Subject: Survey aircraft for our mapping crews

Hello,

We map quarries, forests and river valleys. Our multicopters come down every half hour, and our hand-launched planes need a field to land in. We want an electric fixed-wing survey drone that takes off and lands vertically. We would order 200 a year.

The span is fixed at 2,500 mm by our operating permit. Payload is 1.5 kg. Our usual camera looks straight down. It is 46 x 62 mm and 42 mm high, has a 44 mm lens and stands on a foot 63 mm square, with four M3 threads on a 54 mm square. Ready to fly with batteries and this camera, the aircraft should weigh 10.7 kg.

We need two hours of survey flight with that camera, at no more than 23 m/s so that the images stay sharp, plus three minutes of hover per flight. The structure must bear 3 g in the air, and landings at up to 1 m/s of sink on mown grass or gravel. Nothing that turns may hit the ground on landing.

It surveys up to 3,000 m above sea level and stands for hours in full sun. If one battery fails, the control surfaces must still work.

One person carries it to the site in our existing cases, which are 1,260 mm long inside, and should have it assembled within 15 minutes. No wiring should be left to get wrong in the field. Crews change the batteries and the camera themselves.

We can pay about 9,000 euros per aircraft without the camera. Tooling has to pay for itself within the first two years, so please keep it modest. Processes and suppliers are up to you.

Regards,
Head of flight operations

**Design reasoning**

**Hover and cruise want different machines**

I start with energy. The batteries I have in mind weigh 4.84 kg, and my mass tally, still an estimate, comes to 12.9 kg with cables and camera. With the full 1.5 kg payload that is 14.2 kg, or 139 N, and I size for this, not for the 10.7 kg asked.

Four 16 inch propellers carry 35 N each over 0.13 m² of disc. The ideal power is 35^1.5 / √(2 x 1.225 x 0.13), about 365 W each. At 60 per cent overall efficiency the four draw 2.4 kW. A plain multicopter would need 4.9 kWh for two hours, some 21 kg of cells, so the wing must do the work.

Tilting the lift motors forward would save a motor. But cruise needs only a few hundred watts, so motors and propellers sized for hover would run far off their best point, and every tilt joint could fail in the transition. I take four fixed lift rotors and one pusher.

The batteries split the same way. Peak lift current is 4 x 45 = 180 A at 44.4 V. From one 22.2 V, 35 Ah pack that would be 360 A, over ten times its capacity per hour. So a 44.4 V, 5 Ah high-current pack feeds the lift rotors, and the 35 Ah pack feeds the pusher.

**Where rotors and tail go**

The rotors need long arms fore and aft, and the tail needs an arm too. One boom under each wing serves both, 409 mm from the centre line, with rotors 791 mm apart. A tail on the pod would need a third boom through the pusher's disc. The tail is an inverted V: it ties the boom ends together and needs two servos, where a tailplane with two fins needs three.

The rotors lean 5 degrees outward. Per newton of thrust the lean gives 0.087 x 395 = 34 N mm of yaw, against about 20 from propeller torque. The spin directions make the two add up, and lift falls by only 0.4 per cent.

With the balance point estimated at y = 503, the front pair carries (933 - 503) / 791 = 54 per cent. That asks about 0.75 N m of each front motor at 7,500 rpm, against 0.8 rated and 1.6 peak. This is close, and needs a thrust stand.

The wing has 0.57 m². At a lift coefficient of 1.3 and full payload it stalls at √(139 / (0.5 x 1.225 x 0.57 x 1.3)) = 17.5 m/s. I cruise at 21 m/s and keep the lift rotors running until 20.

**Taking it apart at 1,260 mm**

A one-piece wing doesn't fit the case. Each wing slides on two carbon tubes, 20 and 12 mm, that run through the pod, and two hand screws hold it from inside. At 3 g, half the lift is 209 N at about 0.46 m from the root, or 96 N m. The main tube's section modulus is 375 mm³, so it sees 256 MPa even if the rear tube and the wing's own weight give no relief.

Two M5 screws hold each boom. They go through aluminium posts, so that they don't crush the wing. Two pegs stand outboard of the boom's middle, and a boom therefore fits only its own wing. A threaded ring locks each tail half to its boom, and two screws join the halves. Each of these joints that leads cross has a blind-mate connector, so assembly leaves no loose wiring between the pieces.

**Skins on a small tooling budget**

Injection moulds for skins over a metre long can't pay back at 200 aircraft a year. Fully laid-up shells need only cheap moulds, but many hours. I thermoform ASA sheet over simple tools and stiffen it only where load demands. A wing skin is a 0.5 mm face with a bagged lining of carbon at 45 degrees, 1.5 mm foam and glass, because bare ASA is too soft for the booms' twist. Boom shells get lengthwise carbon. Pod and tail skins stay plain, on plywood frames. Forming asks for draft and open shapes, so pod, wings, booms and tail all split along their middle.

Frames, ribs and webs are laser-cut birch plywood, mostly 3 mm. Most of those in the pod slot together, so that they locate themselves. The wing spar is spruce between 2 mm carbon caps. Ledges, servo frames and tail ribs have shapes in three directions and are printed in PA12, which needs no tool. Control surfaces are extruded hollow ASA, sawn to length. Their end caps have 2 mm vents, since outside pressure falls by about 30 kPa on the way to 3,000 m.

Inside each boom two 12 mm carbon tubes tie the milled motor seats to the wing joint. One central tube would run where the connector and the motor leads lie. A rear rotor at twice hover thrust gives 70 N x 329 mm = 23 N m at the rear saddle. The two tubes alone, 176 mm³ together, would see 131 MPa.

**The propeller near the ground**

The pusher's axis is 204 mm up and its radius is 190.5 mm, which leaves 13.5 mm. Longer legs would add weight and drag. Instead the motor has an encoder, and its controller holds the blades level for take-off and landing. The lowest point is then about 190 mm up. Holding at 10 A gives 0.19 N m; I estimate that the air turns the blades with 0.07 at 20 m/s.

The legs are two bent 7075 bows, 4 mm in front and 6 mm behind, so in a firm landing the nose dips further than the tail. I estimate 320 MPa in them at 1 m/s.

**Servos, power and leads**

Full dynamic pressure at 21 m/s, 270 Pa, over a whole aileron of 540 x 42 mm gives 0.13 N m at the hinge. The servo is rated at 0.35 and drives it one to one. Each battery has its own regulator for the servos, joined through ideal diodes. If the cruise pack fails, a 60 W isolated converter feeds the pusher's controller from the lift pack, so that the blades still park. I estimate 5 W for holding them, and 25 W for the servos, camera and avionics on the same rail. It gives 15 V through a diode. A cruise pack at 2.75 V a cell still has 6 x 2.75 = 16.5 V, so the converter idles until that pack is dead. As either pack can turn the pusher, both plugs come out before anyone touches it. The lift controllers sit in the wings on aluminium covers, which cool them. Main leads run twisted along the pod's flanks, to keep their field off the compass on its high shelf.

**Assembly and service**

The plywood frame is built up with board and fuses, then closed between the pod halves. Wings and booms are closed round their spars and tubes. The cruise pack pushes back against a stop that sets the balance, and the camera lifts out on its own tray, with its leads and their one plug. The pusher motor comes out backward, its screws reached from the rear hatch.

**Check against the brief**

- Span: met, 2,500 mm.
- Case length: met with the front lift propellers turned across their booms; the longest piece is then a wing, 1,163 mm with its contacts. The propeller makes a boom 406 mm wide, so I also need the cases' width and depth.
- Mass of 10.7 kg: missed, at an estimated 12.9 kg. Lined sheet and plywood cost some of this weight and save tooling. Can you accept 12.9 kg? If not, it has to be worked out whether laid-up shells, lighter frames and lighter cells, none of which the model below has yet, together save the 2.2 kg, at many more hours each; shells alone can't, as all skins with their linings weigh only about 2 kg.
- Payload and camera: the camera fits its tray, which has four holes on a 54 mm square round a 46 mm opening. The window lies 36 mm below its foot, so I need your lens's length. Hover with 1.5 kg is to be tested.
- Hover, three minutes: to be tested. 80 per cent of 5 Ah at 55 A gives 4.4. At 3,000 m it takes 55 / √0.74 = 64 A, which leaves 3.8.
- Two hours: to be tested. 90 per cent of 777 Wh allows 350 W, of which servos, camera and avionics take 25. At 60 per cent efficiency the rest bears 9.3 N of drag at 21 m/s, a glide ratio near 14, and at 23 m/s and 3,000 m one near 15. This is demanding with four idle rotors, and the drag of all parts has to be added up before release.
- At most 23 m/s: to be tested. At 3,000 m the air is a quarter thinner, and an indicated 21 would be 21 / √0.74 = 24 m/s. With the usual camera the stall is at 17.5 x √(12.9 / 14.2) = 16.7 m/s, so there the autopilot cruises at an indicated 23 x √0.74 = 19.8 and stops the lift rotors at 19. With the full 1.5 kg it keeps to 21, and so to 24 m/s up there. That is over 23: does your limit hold for heavier cameras too? If so, the wing needs more chord. Near sea level 21 is planned, only 1.2 times the full-payload stall; 19.8 has no more margin over its own, and both are to be flown.
- 3 g, and landings at 1 m/s: to be tested.
- No strike on landing: to be tested. It depends on parking, and a dead cruise pack alone would leave the blades free. The lift pack therefore feeds the pusher's controller too, through the isolated converter and its diode, when the cruise pack fails. Ground runs need a stand or a hard, swept floor.
- Altitude and sun: to be tested. The unlined tail skins may wave by 0.5 to 0.7 mm at 55 °C. If that disturbs the airflow, they need a lining like the wings'.
- One battery lost: met by the circuit; either regulator feeds all four servos. It gives 8 A, and the fuses behind it hold 2 x 2.6 A for the wings and 1.5 A for the camera, together 6.7 A. Either power monitor feeds the autopilot.
- One person, 15 minutes: to be tested.
- No wiring to get wrong: met. The packs' two main plugs differ in size and are polarised. Two separate lift packs would also need a link between them, and the camera has two leads. The lift pack is therefore one block with the link sealed inside, which takes a 12-cell charger, and the camera's leads share one keyed plug, which fits no other socket.
- Batteries and camera changed by the crew: to be tested. The camera's tray needs a screwdriver for its four screws.
- Price and tooling payback: not costed. Formed sheet, laser-cut plywood, stock carbon tube and printed small parts serve it. Parts and hours must still be priced against 9,000 euros, and the tools over 400 aircraft.

design.py (build123d, millimetres) builds the pieces and their assembly, and ends with product, the parts list, where each made piece names the folder of its shop programs. Its other words: bodies: what moves as one, the first standing still; joins: how the copies of a body hold; joints: a tree, each at 0 in the pose drawn; loops: pins that close a linkage; cables: drawn only; order: each copy with the way it comes from, and how far; show: about six seconds of the product at work; yearly: how many are made in a year; spec: the ratings, loads, sizes and flows of such a product; drives: what moves each axis; tools: tool points with their payload; balances: it walks, flies, swims or balances. Part 1 of 5:

FILE: design.py
"""Fixed-wing VTOL survey aircraft, 2,500 mm span: four lift rotors on two booms, a pusher, an inverted-V tail.

x runs along the span toward the left wing, y aft from the nose, z up from the floor.
"""
import functools
import math
from bisect import bisect

from build123d import *


GLUE, PARTING, TRIMMED = 0.08, 0.05, 0.09  # bond line; half of it between two shells with milled rims, and with trimmed ones
PLY, PLY_THICK, PLY_BLOCK = 3, 6, 12  # birch plywood inside the shells
SEAM = 0.6  # gap round covers
DRAFT = 1.4  # the pod and the booms lean this much from their partings

# y, half width, belly, back, height of the widest line, fullness (2 is an ellipse)
POD = [(0, 4, 193, 201, 197, 2), (6, 15, 186, 211, 198, 2.2), (25, 31, 175, 231, 201, 2.4), (60, 48, 161, 254, 204, 2.6),
       (110, 65, 147, 276, 209, 2.9), (170, 77, 140, 290, 213, 3.2), (240, 85, 137, 300, 216, 3.4), (320, 89, 136, 306, 218, 3.5),
       (400, 90, 135, 308, 219, 3.5), (480, 89, 135, 305, 217, 3.5), (560, 86, 135, 296, 213, 3.5), (640, 80, 137, 283, 208, 3.4),
       (720, 70, 144, 269, 205, 3), (790, 57, 155, 254, 204, 2.6), (850, 43, 167, 241, 204, 2.3), (885, 33, 173, 235, 204, 2.1),
       (905, 27.5, 176.5, 231.5, 204, 2), (960, 12, 192, 216, 204, 2)]
POD_END, POD_WALL, COVER_WALL, RIM_WALL = 902, 1.2, 1.1, 4.8
PUSHER_Z, PITOT_Z, PITOT_D, PITOT_OUT = 204, 197, 4, 13
NOSE_PLUG_Y, PITOT_BOSS = (12, 16, 20), (9, 3 * PITOT_D)  # the plug's sections; diameter and length of the boss in which the pitot tube is bonded
FAIRING_FROM, FAIRING_GROWS, FAIRING_TAIL = 58, 7, 25  # the wing root swells toward the pod
FRONT_HATCH = [(0, 81), (58, 106), (78, 255), (72, 397)]  # half of the outline from above
REAR_HATCH = [(69, 456), (62, 630), (45, 775)]
HATCH_ABOVE, RIM_LAP, RIM_LEDGE, RIM_EAR, RIM_SKIRT = 236, 5, 8, 9, 11
RIM_JOINTS = (0, 140, 365, 430, 500, 730, 900)
RIM_RELIEF = [(74, 440), (65, 540), (62.5, 672), (100, 672), (100, 440)]  # from above
FRONT_KNOBS, NOSE_KNOB = [(60, 384), (-60, 384)], (0, 92)
NOSE_SLOT = (115, 22, 3)  # in the front cover behind its nose knob: middle, length, width
REAR_KNOBS = [(59, 468), (-59, 468), (36, 761), (-36, 761)]
PORT_Y, PORT_D = 530, 88
PORT_VENTS, PORT_VENT = [(28, 40), (32.5, 36), (37, 28)], 3  # cooling air inlets ahead of the lens and behind it: distance, length; their width
KNOB_HOLE, INSERT_D, INSERT_LONG = 3.4, 4, 4
ANTENNA_Y, ANTENNA_TURN, ANTENNA_LONG = 578, 10, 200
SWITCH_Y, SWITCH_TURN, SWITCH_D = 105, -50, 12  # the safety switch lies under the left cheek, where a hand reaches it from ahead, clear of all propellers
STATIC_Y, STATIC_TURN, STATIC_D, TEE_AT = 72, 5, 4, (-5, 104)  # a flush static port in each cheek, where the pressure is that of still air; a tee joins them, so that a sideslip cancels out
SEAM_STRIP = (20, 0.3)  # laps the seam between the pod's halves from inside
SEAM_STRIPS = {"Nose": (1, 24, 72), "Cone": (1, 784, 850), "Chin": (-1, 24, 157), "Front belly": (-1, 165, 317), "Middle belly": (-1, 349, 417), "Rear belly": (-1, 705, 849)}  # back or belly, from, to

# Inside the pod: a plywood egg-crate
FRONT_FRAME, SPAR_FRAME, MIDDLE_FRAME, REAR_FRAME, FIREWALL = 160, 420, 600, 700, 852  # y of the front faces
FRAME_TOP, FRAME_WEB = 238, 14
SHELF, SHELF_TAB, SHELF_SCREW_X, CLEAT = (76, 732), 40, 32, 12  # the shelf of autopilot and satellite receiver: width, rear edge
SHELF_FRAMES = (REAR_FRAME, MIDDLE_FRAME)  # the shelf is screwed to a cleat behind each
FLOOR_Z, FLOOR_HALF, FLOOR_END_HALF, FLOOR_TAB = 159, 62, 56, 40
FLOOR_TOP = FLOOR_Z + PLY
FLOOR_LEDGE = (73, 246)  # beside the packs, for each rail's monitor and regulator: half width, front edge
KEEL_X, KEEL_LAP, KEEL_TABS, TAB = 46, 7, (200, 460, 580), 20
FLOOR_END, TONGUE_CORNER = 786, 12  # the floor's rear tab runs on as a tongue, on which the pusher's controller lies below the screws of its motor
TONGUE_FORMER, TONGUE_FORMER_TOP = 770, 190  # the former under that tongue's end: y of its front face, height of its horns
PORT_SCREWS, LENS_WAY, WINDOW_D, WINDOW_Z = 54, 66, 44, 138  # the floor passes a lens barrel of 62
PAYLOAD_TRAY, PAYLOAD_WAIST, PAYLOAD_PILLARS = (88, 66), 74, (78, 56)  # the bay over it is free from the battery stop to 16 ahead of the middle frame, where the standby converter's lead rises
CAMERA, CAMERA_FOOT, CAMERA_SCREWS, LENS_D = (46, 62, 42), 4, 54, 44
CAMERA_PLUG = (16, 9, 12)  # width, depth and height of either half
CAMERA_PLUG_AT = (-31, MIDDLE_FRAME - GLUE - CAMERA_PLUG[1] / 2, 247)  # the halves meet just above the middle frame, where a hand reaches them
BOARD, BOARD_HOLES, BOARD_Y, BOARD_LIFT = (96, 58, 1.6), (86, 48), 635, 10
BUS_PADS, BUS_X, BUS_HOLES = (4, 18), 34, (5.4, 4.4)  # on the board: y of plus and minus, x of the wings' pads, holes for the battery's leads and the wings'
HEADER_X, HEADER_Y = 30, -17
SUPPLY_X, SUPPLY_Y, CAMERA_X = 19, -24, -6  # headers of the two regulators and of the camera
CRUISE_PACK, LIFT_PACK, PACK_Y, PAD = (106, 210, 75), (96, 150, 45), (342, 337), 2  # here the packs balance the aircraft at 31 per cent of its mean chord
STRAP_Y, STRAP, STRAP_WINDOW = (285, 375), (20, 1.5), (76, 46, 12)  # fingers lead a strap under the floor through its window
PACK_STOP, PACK_STOP_Y = (60, 24), PACK_Y[0] + CRUISE_PACK[1] / 2 + 0.5
DECK_Z, DECK_START = 196, 98  # the deck of the battery sockets, ahead of the front frame: underside, front edge
PACK_PLUGS, PACK_PLUG_AT = [(13, 27, 7, 14), (9, 21, 4.5, 11)], (22, 134)  # lift, cruise: width and length of the nose, contacts' diameter and pitch; place
PACK_MATES_Z, PACK_BODY, SHROUD, SHROUD_WALL = DECK_Z + 8, 14, 10, 1.6
SOCKET_SCREWS, SOCKET_FLANGE, DECK_TOP = 26, 2, DECK_Z + PLY_THICK
FIREWALL_VENT, FIREWALL_VENT_X = (18, 18), 25.5
PUSHER_LEAD_X, PUSHER_LEAD_WAY = 20, (16, 17)  # the pusher's leads leave its base forward: their place; inner edge and width of their notch
MOUNT_THICK, MOUNT_BOLTS, PUSHER_SCREWS = 2.5, 58, 30  # cross mount, bolt circles

# Landing bows: top of the flat, half of the track, half widths at the flat and at the foot, corners of the foot
BOW_Z, BOW_TRACK, BOW_HALF, BOW_CORNER = 131.8, 175, (14, 12), 8
BOW_THICK, LEG_Y, LEG_BOLT = (4, 6), (333, 676), 26  # front, rear: the rear bow is three times as stiff, so that a firm landing dips the nose and not the pusher
BOW_BEND = dict(zip(BOW_THICK, (24, 48)))  # inside radius: the thicker plate takes eight thicknesses
BOW_FLAT = dict(zip(BOW_THICK, (62, 77)))  # half of the flat, out to the line of the leg
BOW_SLOPE = dict(zip(BOW_THICK, (55, 65)))  # the rear legs stand steeper between their wide bends, which keeps their seat, track and stiffness
LEG_SADDLE, LEG_SADDLE_CORNER = (84, 26, FLOOR_Z - PLY_THICK - BOW_Z), 3.5  # between a bow and its doubler
TEE_BARREL, TEE_FLANGE, TEE_HOLE = (6.5, 5.8), (15, 1), 6.9  # M5 tee nut
LEG_NUT_LONG, LEG_NUT_CAP, LEG_NUT_ROOM, LEG_SCREW_LONG = 10, 1.5, 7.2, 30  # the legs' nuts are blind: barrel, closed flange, the saddle's recess for the barrel; their screws

# Wing, with a straight trailing edge. Heights are from the chord plane. The section is near Clark Y
HALF_SPAN, ROOT_X, ROOT_GAP, WING_Z, WING_WALL = 1250, 92, 0.1, 258, 0.8
WING_FACE, WING_CORE, LINING_END, LINING_SHORT = 0.5, 1.5, 1235, (1.5, 3)  # the lining stops so far short of the two seams
TRAILING_BEAD = 10  # from the root to the aileron, a bead of epoxy joins the two linings over this width
CORE_LAND, CORE_NOSE, CORE_TAIL = 2, 16, 35  # the foam stops so far short of ribs, spar and frames, and of the two edges
TRAILING_ROOT, TRAILING_TIP = 650, 695
# distance from the tip, y of the leading edge
LEADING = [(0, 672), (7, 650), (20, 624), (42, 594), (75, 567), (125, 538), (195, 510), (300, 481), (500, 443), (730, 415), (950, 392), (1158, 372), (1250, 363)]
# per cent of the chord: place, height. Behind the last row each face is flat
UPPER = [(0, 0), (1.25, 1.8), (5, 4.3), (10, 6.2), (20, 8.3), (30, 9.1), (40, 9.1), (55, 8.1), (70, 6)]
LOWER = [(0, 0), (1.25, 1.5), (5, 2.55), (12, 3), (22, 2.95)]
TRAILING_HALF = {1: 0.5, -1: 0.7}  # the edge's thickness above and below the chord plane
AILERON_FROM, AILERON_LENGTH, AILERON_SERVO = 548, 540, (190, 122)  # servo bay: along the aileron, ahead of the trailing edge
FLAP_CHORD, FLAP_END_GAP, HINGE_GAP = 42, 1, 0.4
MAIN_TUBE, REAR_TUBE = (435, 5.3, 20, 17, 824), (570, 6, 12, 10, 800)  # y, z, outside, bore, length, which leaves 3 at each end
BUFFER = 4  # a foam pad at the end of each sleeve takes up that room, so that a tube neither bottoms nor rattles
SLEEVE_PLAY, SLEEVE_WALL, TUBE_PLAY, WING_SCREW_HOLE = 0.1, 1, 0.25, 5.5  # the tubes have TUBE_PLAY in the pod's root walls
WING_SCREWS, ROOT_PLUG, WING_SCREW_NECK = [(400, 4.5), (540, 7.5)], (490, 8), 35  # y, z; the neck of the rear screws
CONTROLLER_AT, CONTROLLER_BAY = (271, 499), (90, 82)
CONTROLLER, CONTROLLER_FRAME, CONTROLLER_SCREWS, LEAD_NOTCH = (67, 39, 19), (104, 95), (81, 72), 62
ROOT_PLUG_SHELL, BOOM_PLUG_BODY = (26, 11), (14, 38)
ROOT_RIB, INNER_RIB, MID_RIB, AILERON_RIB, SERVO_RIB, OUTER_RIBS, TIP_RIB = 92.3, 205, 326, 541, 690, (800, 900, 1000), 1094  # x of the inboard faces
NOSE_RIBS, NOSE_STRIP = (AILERON_RIB, SERVO_RIB, OUTER_RIBS[1]), 8  # a strip backs the nose seam to so far behind the leading edge
SPAR_FROM, SPAR_TO, SPAR_THICK, SPAR_TENON = (332.6, 458.4), (1093.4, 558), 8, (7, 16)  # the tenon's middle and height
TIP_TENON = (4.5, 7)  # the spar's end in the tip rib: middle, height
SPAR_CAP, FILLER_THICK, FILLER_FRONT = 2, 18, 7.5  # carbon caps; the filler begins so far behind the tube's axis
BINDING, BINDING_X = (25, 0.3), (335, 375)  # aramid round sleeve, filler and spar: width, thickness; inboard edges

# Servo bays and linkages: a parallelogram, so that a surface turns as its servo does
SERVO_BAY, SERVO_FRAME, SERVO_COVER_SCREWS, COVER_THICK = (66, 48), (74, 54), (59, 32), 0.8
SERVO, SERVO_LUGS, SERVO_Z, SERVO_SHAFT_Y = (30, 30, 10), 37, 6.1, 8
LINK_X, LINK_ARM, LINK_PLATE, LINK_PIN, CLEVIS_LONG, CLEVIS_WIDE, CLEVIS_THREAD = 19, 24, 2, 2, 16, 5, 7
THROW, FLAP_BEVEL, FLAP_WALL, WEB_AHEAD = 20, 22, 0.8, 8
STRIP_THICK, STRIP_TAB, STRIP_ROLL, TAPE_WIDE = 0.5, 3.5, 55, 10
FLAP_VENT = 2  # a hole in each end cap lets the hollow surface breathe with height and heat

# Booms. Heights are from the boom's axis
BOOM_X, BOOM_Z, BOOM_WALL, BOOM_END = 409, 231, 1.0, 1073
BOOM_FACE, BOOM_LINED_FROM = 0.45, 104  # the rest of the wall is lengthwise carbon, laid into the formed face
BOOM = [(66, 3, -2.5, 2.5, 0, 2), (72, 10, -6, 6, 0, 2.2), (90, 22, -12, 11, 0, 2.5), (115, 33, -15, 14, 0, 2.9), (145, 38, -16, 15, 0, 3),
        (190, 34, -16, 15, 0, 3), (250, 25, -16, 14, 0, 2.9), (330, 22, -17, 14, 0, 2.8), (660, 22, -17, 14, 0, 2.8), (760, 22, -16, 15, 0, 2.8),
        (830, 24, -15, 17, 0, 2.8), (890, 33, -15, 17, 0, 3), (933, 38, -15, 17, 0, 3), (975, 29, -14, 15, 0, 2.7),
        (1005, 17, -13.6, 13.6, 0, 2.2), (1035, 13.6, -13.6, 13.6, 0, 2), (1130, 13.6, -13.6, 13.6, 0, 2)]
PYLON = [(4, 345, 715, 19.5), (30, 414, 655, 14)]  # z, front, back, half width
BOOM_PLUG_Y, BOOM_SCREWS = 520, (-66, 76)  # the screws stand square to the underside of the wing, ahead of the plug and behind it
POST_D, POST_FLANGE, POST_LONG, PYLON_PLATE = 8, 15, (31.5, 19.5), (26, 172)
PEG, PEG_HOLE, PEG_X, PEG_Y = (4, 16), 4.1, 8.5, (-30, 30)  # two pegs lead a boom's plug in, and stand outboard so that it fits only its own wing
LONGERON, LONGERON_X, SADDLE_Y = (12, 10, 720), 14.95, (439.5, 604.5)  # two carbon tubes tie the motor seats to the saddles
STUB = (25, 23, 219)  # the carbon tube from the rear motor seat to the tail coupling
ROTOR_Y, ROTOR_CANT = (142, 933), 5  # the lift rotors lean outward, and the pair of longerons with them
SEAT, SEAT_CORNER, SEAT_WALL, SEAT_FLOOR, SEAT_HIGH, SEAT_BELOW = 61, 16, 1.5, 2.5, 23, 5.5
SEAT_END, SEAT_END_CORNER, SEAT_PLAY = 33.5, 7, 0.1  # the end walls that carry pins or the spigot: outer face, corner beside the pins; glue play
SEAT_PIN, SEAT_SPIGOT = (LONGERON[1] - SEAT_PLAY, 6, 30), (STUB[1] - SEAT_PLAY, 19, 32)  # in the longerons, in the tail stub: diameter, bore, length
SEAT_BORES, SEAT_LEAD_IN = (24, SEAT_SPIGOT[2] + 1), 0.5  # the spigot's bore opens under the floor, for the tail servo's lead
LEAD_SLIT = 4  # that bore and the rear saddle's window are slit to the edge, so that the lead is laid in with both its plugs on
MOTOR_HOLE, MOTOR_SCREWS, SHAFT_HOLE = 36, 25, 12
LEAD_SLOT, LEAD_OUTLET = 14, (12, 4.4, 4.5)  # a lift motor's leads leave the side of its base: width of the seat's slot; the outlet's width, height and middle
LIFT_MOTOR, PUSHER_MOTOR = (56, 22, 39), (50, 8, 68)  # diameter, height of the fixed base, height of the propeller's seat
LIFT_HUB, PUSHER_HUB, PROPELLER_SCREWS = (22, 5), (28, 14), 12
# radius, chord, thickness, angle, rise
LIFT_BLADE = [(4, 16, 4.2, 0, 0), (22, 18, 3.6, 6, 0.5), (40, 33, 3, 18, 4), (64, 44, 2.6, 19, 6), (95, 42, 2.2, 13, 5.5), (135, 33, 1.8, 9.5, 5),
              (172, 23, 1.3, 7.5, 4.5), (195, 15, 1, 6.5, 4), (203, 9, 0.8, 6, 4)]
PUSHER_BLADE = [(7, 20, 12, 0, 0), (25, 19, 10, 22, 0), (50, 26, 6.5, 30, 0), (85, 31, 4.5, 21, 0), (125, 28, 3.4, 14.5, 0), (160, 21, 2.4, 11.5, 0),
                (183, 13, 1.6, 10, 0), (190.5, 7, 1.2, 9.5, 0)]
BLADE_TURNS, PUSHER_TURN = (-8.5, 1, 8.6, -3.7), 27
# For take-off and landing the pusher's controller holds the blades level, high above the ground. An encoder in the motor's base gives it their angle
ENCODER, ENCODER_FLANGE, ENCODER_WALL = (9.4, 8), (0.2, 1.2), 1  # its cup, which passes the cross mount: diameter, length; the faces of its flange in the base
ENCODER_MAGNET, ENCODER_GAP = (6, 2.5), 1  # on the end of the shaft: diameter, length; the air between it and the chip
DRIVE_PIN, DRIVE_PINS, DRIVE_HOLE = (3, 5), 15, (3.1, 6)  # two pins clock the propeller to the shaft: diameter and length, their distance, their holes in the hub

# Tail coupling: lengths along the boom from the joint face
COUPLING_Y = 1204
SOCKET_D, SOCKET_LONG, STUB_SEAT, COUPLING_THREAD, THREAD_LONG = 28, 36, 18, (30, 1), 10
PILOT_D, PILOT_LONG, PILOT_PLAY, TAIL_PLUG_D, KEY_R, KEY_HOLE = 16, 12, 0.06, 12, 11.2, 1.98  # the key stands over 1.5 diameters from the pilot and from the flange's rim
SPIGOT_CORE = (16, 4)  # drilled out behind the plug: diameter, and where the drill's cone begins
KEY_LONG, KEY_SUNK, KEY_SEAT = 10, 3.6, (2.4, 6.6)  # the key enters its seat in the spigot before the contacts meet
FLANGE_D, FLANGE_LONG, SPIGOT_D, SHANK_LONG, SPIGOT_BORE = 28.6, 8, 26, 43, 23
RING_D, RING_FROM, RING_TO = 34, -14, 12
O_RING, O_RING_AT, O_RING_GROOVE = (23.5, 1.5), 10, (23.7, 2)  # an O-ring under the ring's lip keeps it from shaking loose

# Tail
TAIL_SLOPE, TAIL_KNEE, TAIL_Y, TAIL_WALL = 45, 102, 1249, 0.8
TAIL_PANEL = (BOOM_X - TAIL_KNEE) / math.cos(math.radians(TAIL_SLOPE))
TAIL_Z = BOOM_Z + TAIL_PANEL * math.sin(math.radians(TAIL_SLOPE))
TAIL = [(-2.2, 0, 2.2), (6, 4.9, 25), (28, 8.3, 110), (96, 6.6, 100), (160, 0.65, 0)]  # half section: behind the nose, height, corner radius
TAIL_POD_D, TAIL_POD_FROM, TAIL_POD_TAPER, TAIL_END, TAIL_END_R = 27, 1238, 1385, 1427, 10
RUDDER_FROM, RUDDER_LENGTH, RUDDER_SERVO = 32, 380, (122, 94)
TAIL_SCREWS, TAIL_SCREW_X, TAIL_SCREW_HOLE, TAIL_SCREW_SEATS = (1293, 1372), 6, 7.5, (6, 2.9)
TAIL_SPAR, JOINER_Y, JOINER_THICK, JOINER_PLAY, END_RIB_THICK = 1278, (1284, 1378), 3, 0.5, 12
TAIL_TENON, TAIL_RIB, TAIL_RIB_END = 8, (-18, -9), 1352  # the spar's tenon passes the root rib into the spigot's notch; the rib's faces along the panel
TAIL_WEB_PLAY = (1.5, 0.5)  # round the servo and its frame in the middle web's notch: along the panel, across it


# ---------------------------------------------------------------- shapes that several pieces share
LOW, HIGH = (Align.CENTER, Align.CENTER, Align.MIN), (Align.CENTER, Align.CENTER, Align.MAX)


def block(x0, x1, y0, y1, z0, z1):
    return Solid.make_box(abs(x1 - x0), abs(y1 - y0), abs(z1 - z0), Plane((min(x0, x1), min(y0, y1), min(z0, z1))))


def rod(d, start, way, length):
    return Solid.make_cylinder(d / 2, length, Plane(Vector(start), z_dir=way))


def prism(face, z0, z1):
    return Solid.extrude(face.moved(Location((0, 0, z0))), (0, 0, z1 - z0))


def grown(face, by):
    return Face(face.outer_wire().offset_2d(by))


def between(rows, at):
    """The row at any place, on curves that never overshoot the given rows and round off toward the first."""
    places = [math.sqrt(r[0] - rows[0][0]) for r in rows]
    q = math.sqrt(max(at - rows[0][0], 0))
    k = min(bisect(places, q), len(rows) - 1) - 1
    step = places[k + 1] - places[k]
    t, out = (q - places[k]) / step, []
    for column in list(zip(*rows))[1:]:
        rates = [(column[i + 1] - column[i]) / (places[i + 1] - places[i]) for i in (max(k - 1, 0), k, min(k + 1, len(rows) - 2))]
        m, n = [2 * a * b / (a + b) if a * b > 0 else 0 for a, b in zip(rates, rates[1:])]
        out.append((1 - t) ** 2 * ((1 + 2 * t) * column[k] + t * step * m) + t * t * ((3 - 2 * t) * column[k + 1] + (t - 1) * step * n))
    return out


def stations(start, end, step):
    """Places for the sections of a loft, close together at its round end."""
    out = [0]
    while out[-1] < end - start:
        out.append(out[-1] + min(step, 1.5 + 0.5 * out[-1]))
    return [start + s * (end - start) / out[-1] for s in out]


def hull_point(rows, y, turn):
    half, low, high, mid, n = between(rows, y)
    c, s = math.cos(turn), math.sin(turn)
    r = (abs(c) ** n + abs(s) ** n) ** (-1 / n) * (1 - math.radians(DRAFT) * abs(c * s) * min(n - 2, 1))
    return Vector(half * r * c, y, mid + (high - mid if s > 0 else mid - low) * r * s)


def hull_normal(rows, y, turn):
    along = hull_point(rows, y + 0.2, turn) - hull_point(rows, max(y - 0.2, rows[0][0]), turn)
    return along.cross(hull_point(rows, y, turn + 0.01) - hull_point(rows, y, turn - 0.01)).normalized()


def hull(rows, inset, step, seam=180):
    """A smooth body along y through the rows, or the room that lies inset inside it."""
    rings, turns = [], [math.radians(seam + 9 * k) for k in range(40)]
    places = stations(rows[0][0], rows[-1][0], step)
    for y in places:
        points = [hull_point(rows, y, t) - hull_normal(rows, y, t) * inset for t in turns]
        if y in (places[0], places[-1]):
            points = [Vector(p.X, y + inset, p.Z) for p in points]
        rings.append(Wire([Edge.make_spline(points, periodic=True, parameters=list(range(41)))]))
    return Solid.make_loft(rings)


@functools.cache
def pod_hull(inset=0.0):
    return hull(POD, inset, 22)


@functools.cache
def boom_hull(inset, side):
    return hull(BOOM, inset, 15, seam=-90 * side)


def on_pod(x, y, side=1, inset=0.0):
    """The plane that touches the pod's back (or belly) over x, y; its z points out."""
    half, low, high, mid, n = between(POD, y)
    turn = math.atan2(side * (1 - abs(x / half) ** n) ** (1 / n), x / half)
    out = hull_normal(POD, y, turn)
    return Plane(hull_point(POD, y, turn) - out * inset, x_dir=Vector(0, 1, 0).cross(out), z_dir=out)


def leading(x):
    return between(LEADING, HALF_SPAN - x)[0]


def trailing(x):
    return TRAILING_ROOT + (TRAILING_TIP - TRAILING_ROOT) * (x - ROOT_X) / (HALF_SPAN - ROOT_X)


SWEEP = math.degrees(math.atan2(TRAILING_TIP - TRAILING_ROOT, HALF_SPAN - ROOT_X))
FLAT_SLOPE = {side: rows[-1][1] / (100 - rows[-1][0]) for side, rows in ((1, UPPER), (-1, LOWER))}


def foil(x, side, inset=0.0, to=0.0, thick=0.0, dip=0.0):
    """The upper (1) or lower face of the wing at x, inset under the skin and ending `to` ahead of the trailing edge; it holds over `thick` of span."""
    nose, tail, rows = leading(x + thick), trailing(x), UPPER if side > 0 else LOWER
    chord, slope = tail - nose, FLAT_SLOPE[side]
    places = [math.sqrt(u / 100) for u, _ in rows]
    points = [Vector(x, nose + chord * u / 100, side * (chord * h / 100 + TRAILING_HALF[side] * u / rows[-1][0])) for u, h in rows]
    ways = [Vector(0, 0, side * chord * rows[1][1] / 100 / places[1] * 0.9), Vector(0, 1, -side * slope) * (2 * chord * places[-1])]
    curve = Edge.make_spline(points, ways, parameters=places, scale=False)
    if inset:
        back = inset * math.hypot(1, (leading(x + 0.1) - leading(x - 0.1)) / 0.2)
        tangents = [curve.tangent_at(p) for p in points]
        points = [Vector(x, p.Y + max(back * side * t.Z, back - (p.Y - nose) / 2 if back > 0 else back), side * max(side * p.Z - inset * t.Y, 0.3 * side * p.Z))
                  for p, t in zip(points, tangents)]
        points[0] -= Vector(0, 0, side * dip)
        ways[0] *= points[1].Z / (side * chord * rows[1][1] / 100)
        curve = Edge.make_spline(points, ways, parameters=places, scale=False)
    end = Vector(x, tail - to, side * (TRAILING_HALF[side] + slope * to - inset * math.hypot(1, slope)))
    return [curve, Edge.make_line(points[-1], end)]


def closed(edges, *corners):
    """The edges, and straight lines from their end through the corners back to their start."""
    return Wire([*edges, *Wire.make_polygon([edges[-1] @ 1, *corners, edges[0] @ 0], close=False).edges()])


def foil_outline(x, inset=0.0, to=0.0, thick=0.0):
    upper, lower = (foil(x, side, inset, to, thick) for side in (1, -1))
    return Wire([*upper, Edge.make_line(upper[-1] @ 1, lower[-1] @ 1), *lower[::-1]])


@functools.cache
def wing_half(side, inset=0.0, past=0.0, tip=HALF_SPAN):
    """The left wing above or below its chord plane, or the room in it; `past` carries it on through that plane."""
    sections = []
    for k in range(23):
        edges = foil(tip - inset - (tip - 20) * (k / 22) ** 2, side, inset, -2 * bool(inset), dip=past / 20)
        start, end = edges[0] @ 0, edges[-1] @ 1
        sections.append(closed(edges, Vector(end.X, end.Y, -side * past), *([Vector(start.X, start.Y, -side * past)] if past else [])))
    return Solid.make_loft(sections)


def wing_height(x, y, side, inset=0.0):
    curve, line = foil(x, side, inset)
    edge = curve if y < (curve @ 1).Y else line
    low, high = 0.0, 1.0
    for _ in range(20):
        middle = (low + high) / 2
        low, high = (middle, high) if (edge @ middle).Y < y else (low, middle)
    return (edge @ low).Z


def under_wing(x, y, turn=0.0):
    """The plane of the wing's flat underside at x, y, in the wing's coordinates; z points into the wing."""
    slope = FLAT_SLOPE[-1]
    normal = Vector(slope * math.tan(math.radians(SWEEP)), -slope, 1).normalized()
    along = Vector(math.cos(math.radians(turn)), math.sin(math.radians(turn)), 0)
    return Plane((x, y, -TRAILING_HALF[-1] - slope * (trailing(x) - y)), x_dir=along - normal * along.dot(normal), z_dir=normal)


def fairing(inset=0.0):
    """The stub of the left wing that is part of the pod."""
    sections = []
    for back, blunt in ((ROOT_X - FAIRING_FROM + inset, 1.25), (10, 1.25), (5, 4.2), (2.3, 8), (inset, 11.5)) if inset else ((ROOT_X - FAIRING_FROM, 0), (0, 0)):
        share = back / (ROOT_X - FAIRING_FROM)
        sections.append(foil_outline(ROOT_X, inset - FAIRING_GROWS * share, blunt * inset - FAIRING_TAIL * share).moved(Location((-back, 0, WING_Z))))
    return Solid.make_loft(sections, ruled=True)


def pylon(inset=0.0):
    """The hump on the boom, cut off where the wing lies on it."""
    rings = []
    for z, front, back, half in PYLON:
        with BuildSketch(Plane.XY.offset(z)) as plan:
            with Locations((0, (front + back) / 2)):
                RectangleRounded(2 * (half - inset), back - front - 5.2 * inset, half * 0.6 - inset)
        rings.append(plan.sketch.face().outer_wire())
    x = BOOM_X - PYLON[1][3] - 2
    edges = foil(x, -1, -0.05 - inset, -60)
    start, end = edges[0] @ 0, edges[-1] @ 1
    wing = Solid.extrude(Face(closed(edges, end + Vector(0, 0, 20), start + Vector(0, 0, 20))), (60, 0, 0))
    return Solid.make_loft(rings, ruled=True).cut(wing.moved(Location((-x - 30, 0, WING_Z - BOOM_Z))))


# The left tail half has its origin on the boom's axis; its panel runs up along -x, and z points outward
TAIL_FRAME = Location((BOOM_X, 0, BOOM_Z), (0, TAIL_SLOPE, 0))
TAIL_TOP = TAIL_FRAME.inverse() * Location((0, 0, TAIL_Z))
TAIL_TRAILING = TAIL_Y + TAIL[-1][0]


@functools.cache
def tail_section(inset=0.0):
    """The tail's section, with y of the aircraft along x."""
    corners = [(TAIL_Y + y, z, r) for y, z, r in TAIL]
    with BuildSketch() as section:
        Polygon(*[(y, -z) for y, z, _ in corners], *[(y, z) for y, z, _ in corners[:0:-1]], align=None)
        for y, _, r in corners[:-1]:
            fillet([v for v in section.vertices() if abs(v.X - y) < 1e-6], r)
    face = section.sketch.face()
    return grown(face, -inset) if inset else face


def tail_pod(inset=0.0):
    r, end = TAIL_POD_D / 2 - inset, TAIL_END_R - inset
    with BuildSketch() as outline:
        Polygon((0, TAIL_POD_FROM - 5 - inset), (r, TAIL_POD_FROM - 5 - inset), (r, TAIL_POD_TAPER), (end, TAIL_END - inset), (0, TAIL_END - inset), align=None)
        fillet([v for v in outline.vertices() if v.Y == TAIL_POD_TAPER], 150)
        fillet([v for v in outline.vertices() if abs(v.X - end) < 1e-6], end - 1)
    return Solid.revolve(outline.sketch.face(), 360, Axis.Y).rotate(Axis.Y, 60)


@functools.cache
def tail_body(inset=0.0):
    """The left tail half as one solid, or the room in it, running on past the centre line."""
    face, mitre = Plane.YZ * tail_section(inset), Plane((-TAIL_PANEL, 0, 0), z_dir=Vector(1, 0, 0).rotate(Axis.Y, -TAIL_SLOPE / 2))
    panel = Solid.extrude(face, (-TAIL_PANEL - 20, 0, 0)).split(mitre, Keep.TOP)
    top = Solid.extrude(face.moved(Location((-30 - inset, 0, 0))), (TAIL_KNEE + 60, 0, 0)).moved(TAIL_TOP).split(mitre, Keep.BOTTOM)
    return panel.fuse(top, tail_pod(inset))


def tail_side(side):
    """All of the left half that lies outside (1) or inside the tail's middle surface."""
    near, far = [[(30, 0, z), (-TAIL_PANEL - math.tan(math.radians(TAIL_SLOPE / 2)) * z, 0, z), (TAIL_TOP * Location((PARTING, 0, z))).position]
                 for z in (PARTING if side > 0 else -PARTING - GLUE, side * 60)]
    return Solid.extrude(Face(Wire.make_polygon([*near, *far[::-1]])).moved(Location((0, TAIL_POD_FROM, 0))), (0, 400, 0))


def hatch_outline(front):
    with BuildSketch() as plan:
        with BuildLine():
            side = FRONT_HATCH[1:] if front else REAR_HATCH
            other = [(-x, y) for x, y in side]
            ThreePointArc(*side)
            ThreePointArc(*other)
            Line(side[-1], other[-1])
            ThreePointArc(side[0], FRONT_HATCH[0], other[0]) if front else Line(side[0], other[0])
        make_face()
        first, last = plan.vertices().group_by(Axis.Y)
        fillet(first, 56 if front else 10)
        fillet([v for v in plan.vertices() if abs(v.Y - side[-1][1]) < 1e-6], 11 if front else 14)
    return plan.sketch.face()


def rim_window(front):
    with BuildSketch() as plan:
        add(grown(hatch_outline(front), -RIM_LEDGE))
        with Locations(*([*FRONT_KNOBS, NOSE_KNOB] if front else REAR_KNOBS)):
            Circle(RIM_EAR, mode=Mode.SUBTRACT)
    return grown(grown(plan.sketch.face(), -4), 4)


def rounded(width, depth, corner):
    with BuildSketch() as plan:
        RectangleRounded(width, depth, corner)
    return plan.sketch.face()


class Flap:
    """An aileron or a ruddervator on the left side. Its frame lies on the trailing edge at one end, with x along the hinge and z toward the hinge's skin."""

    def __init__(self, frame, length, top, bottom, bay):
        self.frame, self.length, self.top, self.bottom, self.bay = frame, length, top, bottom, bay  # top, bottom: height at the edge, slope
        self.lean = math.degrees(math.atan(top[1]))
        self.hinge = frame * Location((length / 2, -FLAP_CHORD, top[0] + top[1] * FLAP_CHORD))  # the middle of the hinge line
        self.depth = top[0] + bottom[0] + (top[1] + bottom[1]) * FLAP_CHORD
        self.shaft = (self.hinge.inverse() * bay * Location((LINK_X, SERVO_SHAFT_Y, SERVO_Z))).position  # of the servo, seen from there
        self.reach = math.hypot(self.shaft.Y, self.shaft.Z)

    def notch(self):
        """What is cut out of the fixed skins for it."""
        return block(-FLAP_END_GAP, self.length + FLAP_END_GAP, -FLAP_CHORD - HINGE_GAP, 5, -14, 14).moved(self.frame)


AILERON_FRAME = Location((AILERON_FROM, trailing(AILERON_FROM), 0), (0, 0, SWEEP))
_x, _y, _ = (AILERON_FRAME * Location((AILERON_SERVO[0], -AILERON_SERVO[1], 0))).position
AILERON = Flap(AILERON_FRAME, AILERON_LENGTH, (TRAILING_HALF[1], FLAT_SLOPE[1]), (TRAILING_HALF[-1], FLAT_SLOPE[-1]), under_wing(_x, _y, SWEEP).location)
_rear = (TAIL[-1][1], (TAIL[3][1] - TAIL[4][1]) / (TAIL[4][0] - TAIL[3][0]))
_middle = (TAIL[2][1] - TAIL[3][1]) / (TAIL[3][0] - TAIL[2][0])
RUDDER = Flap(Location((-RUDDER_FROM - RUDDER_LENGTH, TAIL_TRAILING, 0)), RUDDER_LENGTH, _rear, _rear,
              Location((-RUDDER_FROM - RUDDER_SERVO[0], TAIL_TRAILING - RUDDER_SERVO[1], -TAIL[3][1] - _middle * (TAIL[3][0] - TAIL[4][0] + RUDDER_SERVO[1])),
                       (math.degrees(math.atan(_middle)), 0, 0)))
CONTROLLER_BAY_AT = under_wing(*CONTROLLER_AT).location
BOOM_JOINT = under_wing(BOOM_X, BOOM_PLUG_Y).location
POST_FOOT = -BOOM_WALL - 0.11  # the pylon plate's face, under the wing


# ---------------------------------------------------------------- shells
def on_flank(y, turn):
    """The plane that touches the pod's left side, so many degrees above its widest line; its z points out."""
    out = hull_normal(POD, y, math.radians(turn))
    return Plane(hull_point(POD, y, math.radians(turn)), x_dir=Vector(0, 0, 1).cross(out), z_dir=out)


def antenna_plane():
    return on_flank(ANTENNA_Y, ANTENNA_TURN)


def pod_holes(switch):
    """Drilled holes of a pod half, as on the left: diameter, point on the outside, way in."""
    fittings = [(6.5, antenna_plane()), (STATIC_D + 0.1, on_flank(STATIC_Y, STATIC_TURN)), *[(SWITCH_D + 0.5, on_flank(SWITCH_Y, SWITCH_TURN))] * switch]
    return [*[(t[2] + 0.5, (ROOT_X, t[0], WING_Z + t[1]), (-1, 0, 0)) for t in (MAIN_TUBE, REAR_TUBE)],
            *[(7.5, (ROOT_X, y, WING_Z + z), (-1, 0, 0)) for y, z in WING_SCREWS],
            *[(d, tuple(plane.origin), tuple(-plane.z_dir)) for d, plane in fittings]]


def saddle_windows():
    return [rounded(LEG_SADDLE[0] + SEAM, LEG_SADDLE[1] + SEAM, LEG_SADDLE_CORNER + SEAM / 2).moved(Location((0, y))) for y in LEG_Y]


def root_plug_window(play=0.5):
    return rounded(ROOT_PLUG_SHELL[0] + 2 * play, ROOT_PLUG_SHELL[1] + 2 * play, 2.5).moved(Location(ROOT_PLUG))


@functools.cache
def pod_blank():
    keep = block(TRIMMED, 120, -5, POD_END, 100, 330)
    with BuildPart() as shell:
        add((pod_hull() & keep).fuse(fairing()))
        add(pod_hull(POD_WALL).fuse(fairing(POD_WALL)), mode=Mode.SUBTRACT)
        for left, zone in ((0.8, keep), (0.4, block(0, 120, 540, 700, 200, WING_Z - 0.5))):  # the sheet thins over the crease, most where that is sharp
            add(pod_hull(left) & (fairing(left) & zone), mode=Mode.SUBTRACT)
    return shell.part


def pod_half(switch):
    with BuildPart() as shell:
        add(pod_blank())
        for front in (True, False):
            add(prism(hatch_outline(front), HATCH_ABOVE, 330), mode=Mode.SUBTRACT)
        add(rod(PORT_D, (0, PORT_Y, 120), (0, 0, 1), 35), mode=Mode.SUBTRACT)
        add([prism(window, 120, 155) for window in saddle_windows()], mode=Mode.SUBTRACT)
        add(rod(PITOT_D + 0.2, (0, -2, PITOT_Z), (0, 1, 0), 8), mode=Mode.SUBTRACT)
        with BuildSketch(Plane.YZ.offset(ROOT_X - 3)):
            add(root_plug_window().moved(Location((0, WING_Z))))
        extrude(amount=5, mode=Mode.SUBTRACT)
        for d, at, way in pod_holes(switch):
            add(rod(d, Vector(at) - Vector(way) * 3, way, 6.5), mode=Mode.SUBTRACT)
    return shell.part


def make_left_pod_half():
    return pod_half(switch=True)


def make_right_pod_half():
    return mirror(pod_half(switch=False), Plane.YZ)


def seam_strip(side, start, end):
    """Bonded half in one shell and half in the other, along the back (1) or the belly."""
    with BuildPart() as strip:
        add(pod_hull(POD_WALL + GLUE) & block(-SEAM_STRIP[0] / 2, SEAM_STRIP[0] / 2, start, end, PUSHER_Z, PUSHER_Z + side * 120))
        add(pod_hull(POD_WALL + GLUE + SEAM_STRIP[1]), mode=Mode.SUBTRACT)
    return strip.part


def knob_planes(front, inset=0.0):
    return [on_pod(x, y, inset=inset) for x, y in ([*FRONT_KNOBS, NOSE_KNOB] if front else REAR_KNOBS)]


def nose_slot():
    with BuildSketch() as plan, Locations((0, NOSE_SLOT[0])):
        SlotOverall(*NOSE_SLOT[1:], rotation=90)
    return plan.sketch.face()

def cover(front):
    with BuildPart() as lid:
        add(pod_hull() & prism(grown(hatch_outline(front), -SEAM), HATCH_ABOVE - 12, 330))
        add(pod_hull(COVER_WALL), mode=Mode.SUBTRACT)
        with Locations(*knob_planes(front)):
            Cylinder(KNOB_HOLE / 2, 10, mode=Mode.SUBTRACT)
        if front:
            add(prism(nose_slot(), HATCH_ABOVE, 330), mode=Mode.SUBTRACT)
    return lid.part


def make_front_cover():
    return cover(True)


def make_rear_cover():
    return cover(False)


RIM_INSET = POD_WALL + 0.12


@functools.cache
def hatch_rim(front):
    """The ledge that a cover lies on, bonded under the edge of its opening, with a boss for each knob."""
    edge = Edge.make_three_point_arc(*(FRONT_HATCH[1:] if front else REAR_HATCH)).positions([k / 6 for k in range(7)])
    skirt = [(p.Y, on_pod(p.X, p.Y).origin.Z - RIM_SKIRT) for p in edge]
    with BuildPart() as rim:
        add(pod_hull(RIM_INSET) & prism(grown(hatch_outline(front), RIM_LAP), HATCH_ABOVE - 20, 330))
        with BuildSketch(Plane.YZ):
            Polygon((0, 340), (0, skirt[0][1]), *skirt, (POD_END, skirt[-1][1]), (POD_END, 340), align=None)
        extrude(amount=100, both=True, mode=Mode.INTERSECT)
        add(pod_hull(RIM_INSET + RIM_WALL), mode=Mode.SUBTRACT)
        add(prism(rim_window(front), HATCH_ABOVE - 30, 330), mode=Mode.SUBTRACT)
        if not front:  # it clears the creases of the wing roots
            relief = prism(Face(Wire.make_polygon(RIM_RELIEF)), HATCH_ABOVE, 330).cut(pod_hull(RIM_INSET + 0.4))
            add([relief, relief.mirror(Plane.YZ)], mode=Mode.SUBTRACT)
        with Locations(*knob_planes(front, RIM_INSET + 0.8)):
            Cylinder(INSERT_D + 0.5, INSERT_LONG + 1, align=HIGH)
            Cylinder(INSERT_D / 2, 16, mode=Mode.SUBTRACT)
    return rim.part


def ledge(k, side=False):
    """The rims are printed in lengths that nest well: the k-th from the nose, right across or on the left side."""
    start, end = RIM_JOINTS[k:k + 2]
    return hatch_rim(k < 3) & block(0 if side else -100, 100, start + 0.1, end - 0.1, 200, 330)


def make_nose_ledge():
    return ledge(0)


def make_left_front_ledge():
    return ledge(1, side=True)


def make_right_front_ledge():
    return mirror(ledge(1, side=True), Plane.YZ)


def make_knob_ledge():
    return ledge(2)


def make_middle_ledge():
    return ledge(3)


def make_left_rear_ledge():
    return ledge(4, side=True)


def make_right_rear_ledge():
    return mirror(make_left_rear_ledge(), Plane.YZ)


def make_end_ledge():
    return ledge(5)


def post_holes(heights, d=POST_D):
    """Where the boom screws' posts pass a skin that lies so far above the wing's underside."""
    return [Face(Wire.make_circle(d / 2 + 0.25)).moved(Location((0, (BOOM_JOINT * Location((0, y, z))).position.Y))) for y, z in zip(BOOM_SCREWS, heights)]


def peg_holes(*sides):
    """Drilled through the joint between the left wing and its boom, in the wing's coordinates: diameter, point, way."""
    joint = Plane(BOOM_JOINT)
    return [(PEG[0] + 0.3, joint.from_local_coords((side * PEG_X, y, -2)), joint.z_dir) for side in sides for y in PEG_Y]


def wing_openings(side):
    """Outlines that are routed out of a left wing skin, seen from above."""
    holes = [hole.moved(Location((BOOM_X, 0))) for hole in post_holes([long - 2 for long in POST_LONG] if side > 0 else (0, 0))]
    if side > 0:
        return holes
    return [*holes, rounded(*CONTROLLER_BAY, 5).moved(Location(CONTROLLER_AT)),
            rounded(*SERVO_BAY, 4).moved(Location((AILERON.bay.position.X, AILERON.bay.position.Y), SWEEP)),
            boom_plug_window().moved(Location((BOOM_X, 0)))]


def boom_plug_window():
    return rounded(BOOM_PLUG_BODY[0] + 0.6, BOOM_PLUG_BODY[1] + 0.8, 2.1).moved(Location((0, BOOM_PLUG_Y)))


def wing_plan(start, end, short):
    """From above: a length of the span, to so far short of the trailing edge."""
    return Face(Wire.make_polygon([(start, 300), (end, 300), (end, trailing(end) - short), (start, trailing(start) - short)]))


def wing_cuts(side):
    """What is taken out of a left skin and its lining."""
    return [AILERON.notch(), *[prism(opening, -40, 40) for opening in wing_openings(side)], *[rod(*hole, 4) for hole in peg_holes(1) if side < 0]]


@functools.cache
def wing_skin(side):
    with BuildPart() as skin:
        add(wing_half(side, 0.0, 1) & block(ROOT_X + ROOT_GAP, HALF_SPAN + 5, 300, 750, 0, side * 40))
        add(wing_half(side, WING_FACE, 3) & prism(wing_plan(0, HALF_SPAN + 5, WING_FACE), 2 * -side, side * 40), mode=Mode.SUBTRACT)
        add(wing_cuts(side), mode=Mode.SUBTRACT)
    return skin.part


def core_fields(side):
    """From above: the foam between the ribs. Outboard of the mid rib it lies behind the spar, for the nose ahead of that is narrow and curved."""
    ribs = [(ROOT_RIB, PLY + PLY_THICK + TEE_FLANGE[1]), (INNER_RIB, PLY), (MID_RIB, PLY_THICK), (BOOM_BLOCK, PLY_BLOCK + PEG[0]),
            *[(x, PLY) for x in (AILERON_RIB, SERVO_RIB, *OUTER_RIBS, TIP_RIB)]]
    with BuildSketch() as plan:
        for (inboard, thick), (outboard, _) in zip(ribs, ribs[1:]):
            ends = (inboard + thick + CORE_LAND, outboard - CORE_LAND)
            front = [(x, leading(x) + CORE_NOSE if inboard < MID_RIB else spar_face(x, 1) + CORE_LAND) for x in ends]
            back = [(x, trailing(x) - (CORE_TAIL if inboard < AILERON_RIB else FLAP_CHORD + WEB_AHEAD + PLY + CORE_LAND)) for x in ends]
            Polygon(*front, *back[::-1], align=None)
        if side < 0:
            with Locations(CONTROLLER_AT):
                Rectangle(CONTROLLER_FRAME[0] + 2 * CORE_LAND, CONTROLLER_FRAME[1] + 2 * CORE_LAND, mode=Mode.SUBTRACT)
            with Locations(tuple(AILERON.bay.position)[:2]):
                Rectangle(SERVO_FRAME[0] + 2 * CORE_LAND, SERVO_FRAME[1] + 2 * CORE_LAND, SWEEP, mode=Mode.SUBTRACT)
    return plan.sketch.faces()


@functools.cache
def wing_lining(side):
    """Carbon at 45 degrees takes the booms' twist and holds the face against its growth in the sun; foam and an inner glass ply keep the panels flat.
    Ribs, caps and frames are bonded where the plies lie on each other. Its layers are drawn as one, with square edges to the foam"""
    start, (nose, tail) = ROOT_X + ROOT_GAP, LINING_SHORT
    spans = [LINING_END - (LINING_END - start) * (k / 30) ** 2 for k in range(31)]
    front = Edge.make_spline([Vector(x, leading(x) + nose * math.hypot(1, leading(x + 0.5) - leading(x - 0.5))) for x in spans])
    plan, fields = Face(closed([front], *[Vector(x, trailing(x) - tail) for x in (start, LINING_END)])), [prism(field, -39, 39) for field in core_fields(side)]
    with BuildPart() as lining:
        add(wing_half(side, WING_FACE + GLUE, 3) & prism(plan, 0, side * 40).fuse(*fields))
        add(wing_half(side, WING_WALL, 3).cut(*fields), mode=Mode.SUBTRACT)
        add(wing_half(side, WING_WALL + WING_CORE, 4, TIP_RIB + 10), mode=Mode.SUBTRACT)
        add(wing_cuts(side), mode=Mode.SUBTRACT)
    return lining.part


def make_left_upper_wing_skin():
    return wing_skin(1)


def make_left_lower_wing_skin():
    return wing_skin(-1)


def make_right_upper_wing_skin():
    return mirror(wing_skin(1), Plane.YZ)


def make_right_lower_wing_skin():
    return mirror(wing_skin(-1), Plane.YZ)


def boom_openings(side):
    if side < 0:
        return [Face(Wire.make_circle(MOTOR_HOLE / 2)).moved(Location((0, y))) for y in ROTOR_Y]
    seats = [seat_outline(rear, (1.7, 0.2)).moved(Location((0, y), 180 * rear)) for rear, y in enumerate(ROTOR_Y)]
    return [*seats, boom_plug_window(), *post_holes((0, 0), POST_FLANGE)]


def boom_peg_holes():
    """Both booms have the same shell, so it is drilled for the pegs of either."""
    return [(d, at + Vector(-BOOM_X, 0, WING_Z - BOOM_Z), way) for d, at, way in peg_holes(1, -1)]


def boom_outside(side, past=0.0):
    half = boom_hull(0.0, side) & block(-60, 60, 0, BOOM_END + 10 * past, side * (-past or TRIMMED), side * 60)
    return half.fuse(pylon()) if side > 0 else half


def boom_layer(side, outside, inset):
    with BuildPart() as shell:
        add(outside)
        add(boom_hull(inset, side).fuse(pylon(inset)) if side > 0 else boom_hull(inset, side), mode=Mode.SUBTRACT)
        add([prism(opening, -40, 40) for opening in boom_openings(side)], mode=Mode.SUBTRACT)
        if side > 0:
            add([rod(*hole, 4) for hole in boom_peg_holes()], mode=Mode.SUBTRACT)
    return shell.part


def boom_shell(side):
    return boom_layer(side, boom_outside(side), BOOM_FACE)


def boom_lining(side):
    """All round the boom, where it bears most of the rotors' thrust and of the tail's load."""
    inset, turns, sections = BOOM_FACE + GLUE, [side * math.radians(0.3 + 179.4 * k / 20) for k in range(21)], []
    for k in range(65):
        y = BOOM_LINED_FROM + (BOOM_END - BOOM_LINED_FROM) * k / 64
        points = [hull_point(BOOM, y, t) - hull_normal(BOOM, y, t) * inset for t in turns]
        sections.append(closed([Edge.make_spline(points if 0 < k < 64 else [Vector(p.X, y, p.Z) for p in points], parameters=list(range(21)))]))
    half = Solid.make_loft(sections)
    return boom_layer(side, half.fuse(pylon(inset)) if side > 0 else half, BOOM_WALL)


def make_upper_boom_shell():
    return boom_shell(1)


def make_lower_boom_shell():
    return boom_shell(-1)


def tail_servo_opening():
    return rounded(*SERVO_BAY, 4).moved(Location((RUDDER.bay.position.X, RUDDER.bay.position.Y)))


@functools.cache
def tail_skin(side, screwed):
    with BuildPart() as skin:
        add(tail_body() & tail_side(side))
        add(tail_body(TAIL_WALL), mode=Mode.SUBTRACT)
        add(RUDDER.notch(), mode=Mode.SUBTRACT)
        if side < 0:
            add(prism(tail_servo_opening(), -20, 0), mode=Mode.SUBTRACT)
            with BuildSketch(Plane(TAIL_TOP * Plane.YZ.location).offset(-1)):  # along the top, the sheet rolls over the edge of its mould
                Polygon((TAIL_Y + 0.1, 0), (TAIL_Y + 1.3, -1.1), (TAIL_Y + 3, 0), align=None)
            extrude(amount=TAIL_KNEE + 1, mode=Mode.SUBTRACT)
        if screwed:
            add([rod(TAIL_SCREW_HOLE, (TAIL_SCREW_X, y, -15), (0, 0, 1), 30).moved(TAIL_TOP) for y in TAIL_SCREWS], mode=Mode.SUBTRACT)
    return skin.part


def make_left_outer_tail_skin():
    return tail_skin(1, True)


def make_left_inner_tail_skin():
    return tail_skin(-1, False)


def make_right_outer_tail_skin():
    return mirror(tail_skin(1, False), Plane.YZ)


def make_right_inner_tail_skin():
    return mirror(tail_skin(-1, False), Plane.YZ)


# ---------------------------------------------------------------- inside the pod
SLOT = PLY + 2 * GLUE


def cut_across(body, y):
    """The section of a body at y, laid flat with z upward."""
    plane = Plane.XZ.offset(-y)
    return plane.to_local_coords((body & Face.make_rect(400, 800, plane)).face())


def pod_section(y, thick=PLY):
    """The largest outline that a plate from y aft can have in the pod."""
    return cut_across(pod_hull(POD_WALL + GLUE), y if y < 400 else y + thick)


def band(low, high):
    """In a sketch: keeps what lies between two heights."""
    with Locations((0, (low + high) / 2)):
        Rectangle(400, high - low, mode=Mode.INTERSECT)


def open_frame(y, top):
    """A frame that the floor passes through, lapped with the keels."""
    outline = pod_section(y)
    with BuildSketch() as window:
        add(grown(outline, -FRAME_WEB))
        with Locations((0, FLOOR_Z + 20)):
            Rectangle(2 * FLOOR_HALF + 0.4, 40)
        band(FLOOR_Z, top - FRAME_WEB)
    with BuildPart() as frame:
        with BuildSketch():
            add(outline)
            band(100, top)
            add(window.sketch, mode=Mode.SUBTRACT)
            with Locations((0, FLOOR_Z)), GridLocations(2 * KEEL_X + PLY, 0, 2, 1):
                Rectangle(SLOT, 2 * KEEL_LAP, mode=Mode.SUBTRACT)
            with Locations((0, WING_Z + 10)), GridLocations(2 * (ROOT_WALL - GLUE) + 10, 0, 2, 1):
                Rectangle(10, 40, mode=Mode.SUBTRACT)
        extrude(amount=PLY)
    return frame.part


def make_spar_frame():
    return open_frame(SPAR_FRAME, 330)


def make_middle_frame():
    with BuildPart() as frame:
        add(open_frame(MIDDLE_FRAME, FRAME_TOP + (PLY + FRAME_WEB) / 2))
        with BuildSketch():
            with Locations((0, FLOOR_Z - 10.5)):
                SlotOverall(62, 11)  # cooling air passes under the floor
            with Locations((0, FRAME_TOP + PLY / 2)):
                Rectangle(SHELF_TAB + 0.4, PLY + 0.2)
        extrude(amount=PLY, mode=Mode.SUBTRACT)
    return frame.part


def make_front_frame():
    outline = pod_section(FRONT_FRAME)
    with BuildPart() as frame:
        with BuildSketch():
            add(outline)
            band(100, FRAME_TOP)
            with Locations((0, FLOOR_Z + PLY / 2)):
                Rectangle(FLOOR_TAB + 2 * GLUE, SLOT, mode=Mode.SUBTRACT)
            with Locations((0, DECK_Z + PLY_THICK / 2)):
                Rectangle(TAB + 2 * GLUE, PLY_THICK + 2 * GLUE, mode=Mode.SUBTRACT)
            with Locations((0, 179)), GridLocations(64, 0, 2, 1):
                RectangleRounded(52, 26, 4, mode=Mode.SUBTRACT)  # the sockets' leads
            with Locations((0, 218)), GridLocations(76, 0, 2, 1):
                RectangleRounded(42, 20, 8, mode=Mode.SUBTRACT)
        extrude(amount=PLY)
    return frame.part


def make_rear_frame():
    outline = pod_section(REAR_FRAME)
    with BuildPart() as frame:
        with BuildSketch():
            add(outline)
            band(100, FRAME_TOP)
            with Locations((0, FLOOR_Z + PLY / 2)):
                Rectangle(FLOOR_TAB + 2 * GLUE, SLOT, mode=Mode.SUBTRACT)
            with Locations((0, FRAME_TOP - CLEAT)):
                RectangleRounded(104, 57, 14, align=(Align.CENTER, Align.MAX), mode=Mode.SUBTRACT)
        extrude(amount=PLY)
    return frame.part


def make_tongue_former():
    """Bonded across the belly and up both flanks, it carries the end of the floor's tongue under the pusher's controller."""
    outline, under_strip = pod_section(TONGUE_FORMER), cut_across(pod_hull(POD_WALL + 2 * GLUE + SEAM_STRIP[1]), TONGUE_FORMER + PLY)
    with BuildSketch() as relief:  # it bridges the seam strip
        with Locations((0, FLOOR_Z)):
            Rectangle(SEAM_STRIP[0] + 2, 40, align=(Align.CENTER, Align.MAX))
        add(under_strip, mode=Mode.SUBTRACT)
    with BuildPart() as former:
        with BuildSketch():
            add(outline)
            band(100, TONGUE_FORMER_TOP)
            add(relief.sketch, mode=Mode.SUBTRACT)
            with Locations((0, FLOOR_Z - GLUE)):
                Rectangle(FLOOR_TAB + 2 * GLUE, 40, align=(Align.CENTER, Align.MIN), mode=Mode.SUBTRACT)
            add(grown(outline, -FRAME_WEB), mode=Mode.SUBTRACT)  # cooling air passes the controller's sides
        extrude(amount=PLY)
    return former.part


def make_keel():
    plane, start = Plane.YZ.offset(KEEL_X + PLY), FRONT_FRAME + PLY
    belly = plane.to_local_coords((pod_hull(POD_WALL + GLUE) & Face.make_rect(2400, 2400, plane)).face())
    with BuildPart() as keel:
        with BuildSketch():
            add(belly)
            with Locations((start, FLOOR_Z)):
                Rectangle(REAR_FRAME - start, 40, align=(Align.MIN, Align.MAX), mode=Mode.INTERSECT)
            with Locations(*[(y, FLOOR_Z) for y in KEEL_TABS]):
                Rectangle(TAB, 2 * PLY)
            with Locations(*[(y + PLY / 2, FLOOR_Z - KEEL_LAP) for y in (SPAR_FRAME, MIDDLE_FRAME)]):
                Rectangle(SLOT, 30, align=(Align.CENTER, Align.MAX), mode=Mode.SUBTRACT)
            with Locations(*[(y, FLOOR_Z) for y in STRAP_Y]):
                Rectangle(STRAP[0] + 2, 2 * PLY, mode=Mode.SUBTRACT)
        extrude(amount=PLY)
    return keel.part


def make_floor():
    start = FRONT_FRAME + PLY
    side = [(FLOOR_TAB / 2, FRONT_FRAME), (FLOOR_TAB / 2, start), (FLOOR_END_HALF, start), (FLOOR_HALF, start + 40),
            FLOOR_LEDGE, (FLOOR_LEDGE[0], SPAR_FRAME - 1), (FLOOR_HALF, SPAR_FRAME - 1), (FLOOR_HALF, REAR_FRAME - 60), (FLOOR_END_HALF, REAR_FRAME), (FLOOR_TAB / 2, REAR_FRAME), (FLOOR_TAB / 2, FLOOR_END)]
    with BuildPart() as floor:
        with BuildSketch() as plan:
            Polygon(*side, *[(-x, y) for x, y in side[::-1]], align=None)
            fillet(plan.vertices().group_by(Axis.Y)[-1], TONGUE_CORNER)  # clear of the rising belly
            with Locations(*[(0, y) for y in KEEL_TABS]), GridLocations(2 * KEEL_X + PLY, 0, 2, 1):
                Rectangle(SLOT, TAB + 2 * GLUE, mode=Mode.SUBTRACT)
            with Locations(*[(0, y) for y in STRAP_Y]), GridLocations(CRUISE_PACK[0] + 1, 0, 2, 1):
                Rectangle(4, STRAP[0] + 2, mode=Mode.SUBTRACT)
            with Locations(*[(0, y) for y in LEG_Y]), GridLocations(2 * LEG_BOLT, 0, 2, 1):
                Circle(TEE_FLANGE[0] / 2 + 0.5, mode=Mode.SUBTRACT)  # the nuts lie sunk on the doublers, clear of the cruise pack
            with Locations((0, PORT_Y)):
                Circle(LENS_WAY / 2, mode=Mode.SUBTRACT)
                for pattern in ((PORT_SCREWS, PORT_SCREWS), PAYLOAD_PILLARS):
                    with GridLocations(*pattern, 2, 2):
                        Circle(1.6, mode=Mode.SUBTRACT)
            with Locations((0, BOARD_Y)):
                RectangleRounded(66, 40, 10, mode=Mode.SUBTRACT)  # cooling air rises round the board
                with GridLocations(*BOARD_HOLES, 2, 2):
                    Circle(1.6, mode=Mode.SUBTRACT)
            with Locations((0, PACK_STOP_Y + PLY / 2)):
                Rectangle(FLOOR_TAB + 2 * GLUE, SLOT, mode=Mode.SUBTRACT)
            with Locations(*[(0, y) for y in STRAP_Y]):
                RectangleRounded(*STRAP_WINDOW, mode=Mode.SUBTRACT)
        extrude(amount=PLY)
    return floor.part


def make_leg_doubler():
    with BuildPart() as doubler:
        with BuildSketch():
            Rectangle(2 * (KEEL_X - GLUE), LEG_SADDLE[1])
            with GridLocations(2 * LEG_BOLT, 0, 2, 1):
                Circle(TEE_HOLE / 2, mode=Mode.SUBTRACT)
        extrude(amount=PLY_THICK)
    return doubler.part


def make_leg_saddle():
    """Gives a bow a broad seat against drag, and takes its bending away from the bolt holes."""
    long, wide, high = LEG_SADDLE
    with BuildPart() as saddle:
        with BuildSketch():
            RectangleRounded(long, wide, LEG_SADDLE_CORNER)
        extrude(amount=high)
        with BuildSketch(Plane.XY.offset(1.6)):
            RectangleRounded(long - 7, wide - 3.2, 2)
            with GridLocations(2 * LEG_BOLT, 0, 2, 1):
                Circle(6, mode=Mode.SUBTRACT)
                Rectangle(2, wide, mode=Mode.SUBTRACT)
        extrude(amount=high, mode=Mode.SUBTRACT)
        with GridLocations(2 * LEG_BOLT, 0, 2, 1):
            Hole(2.75)
        with Locations((0, 0, high)), GridLocations(2 * LEG_BOLT, 0, 2, 1):
            Cylinder(LEG_NUT_ROOM / 2, LEG_NUT_LONG - PLY_THICK + 0.5, align=HIGH, mode=Mode.SUBTRACT)  # the nuts' barrels locate it
    return saddle.part
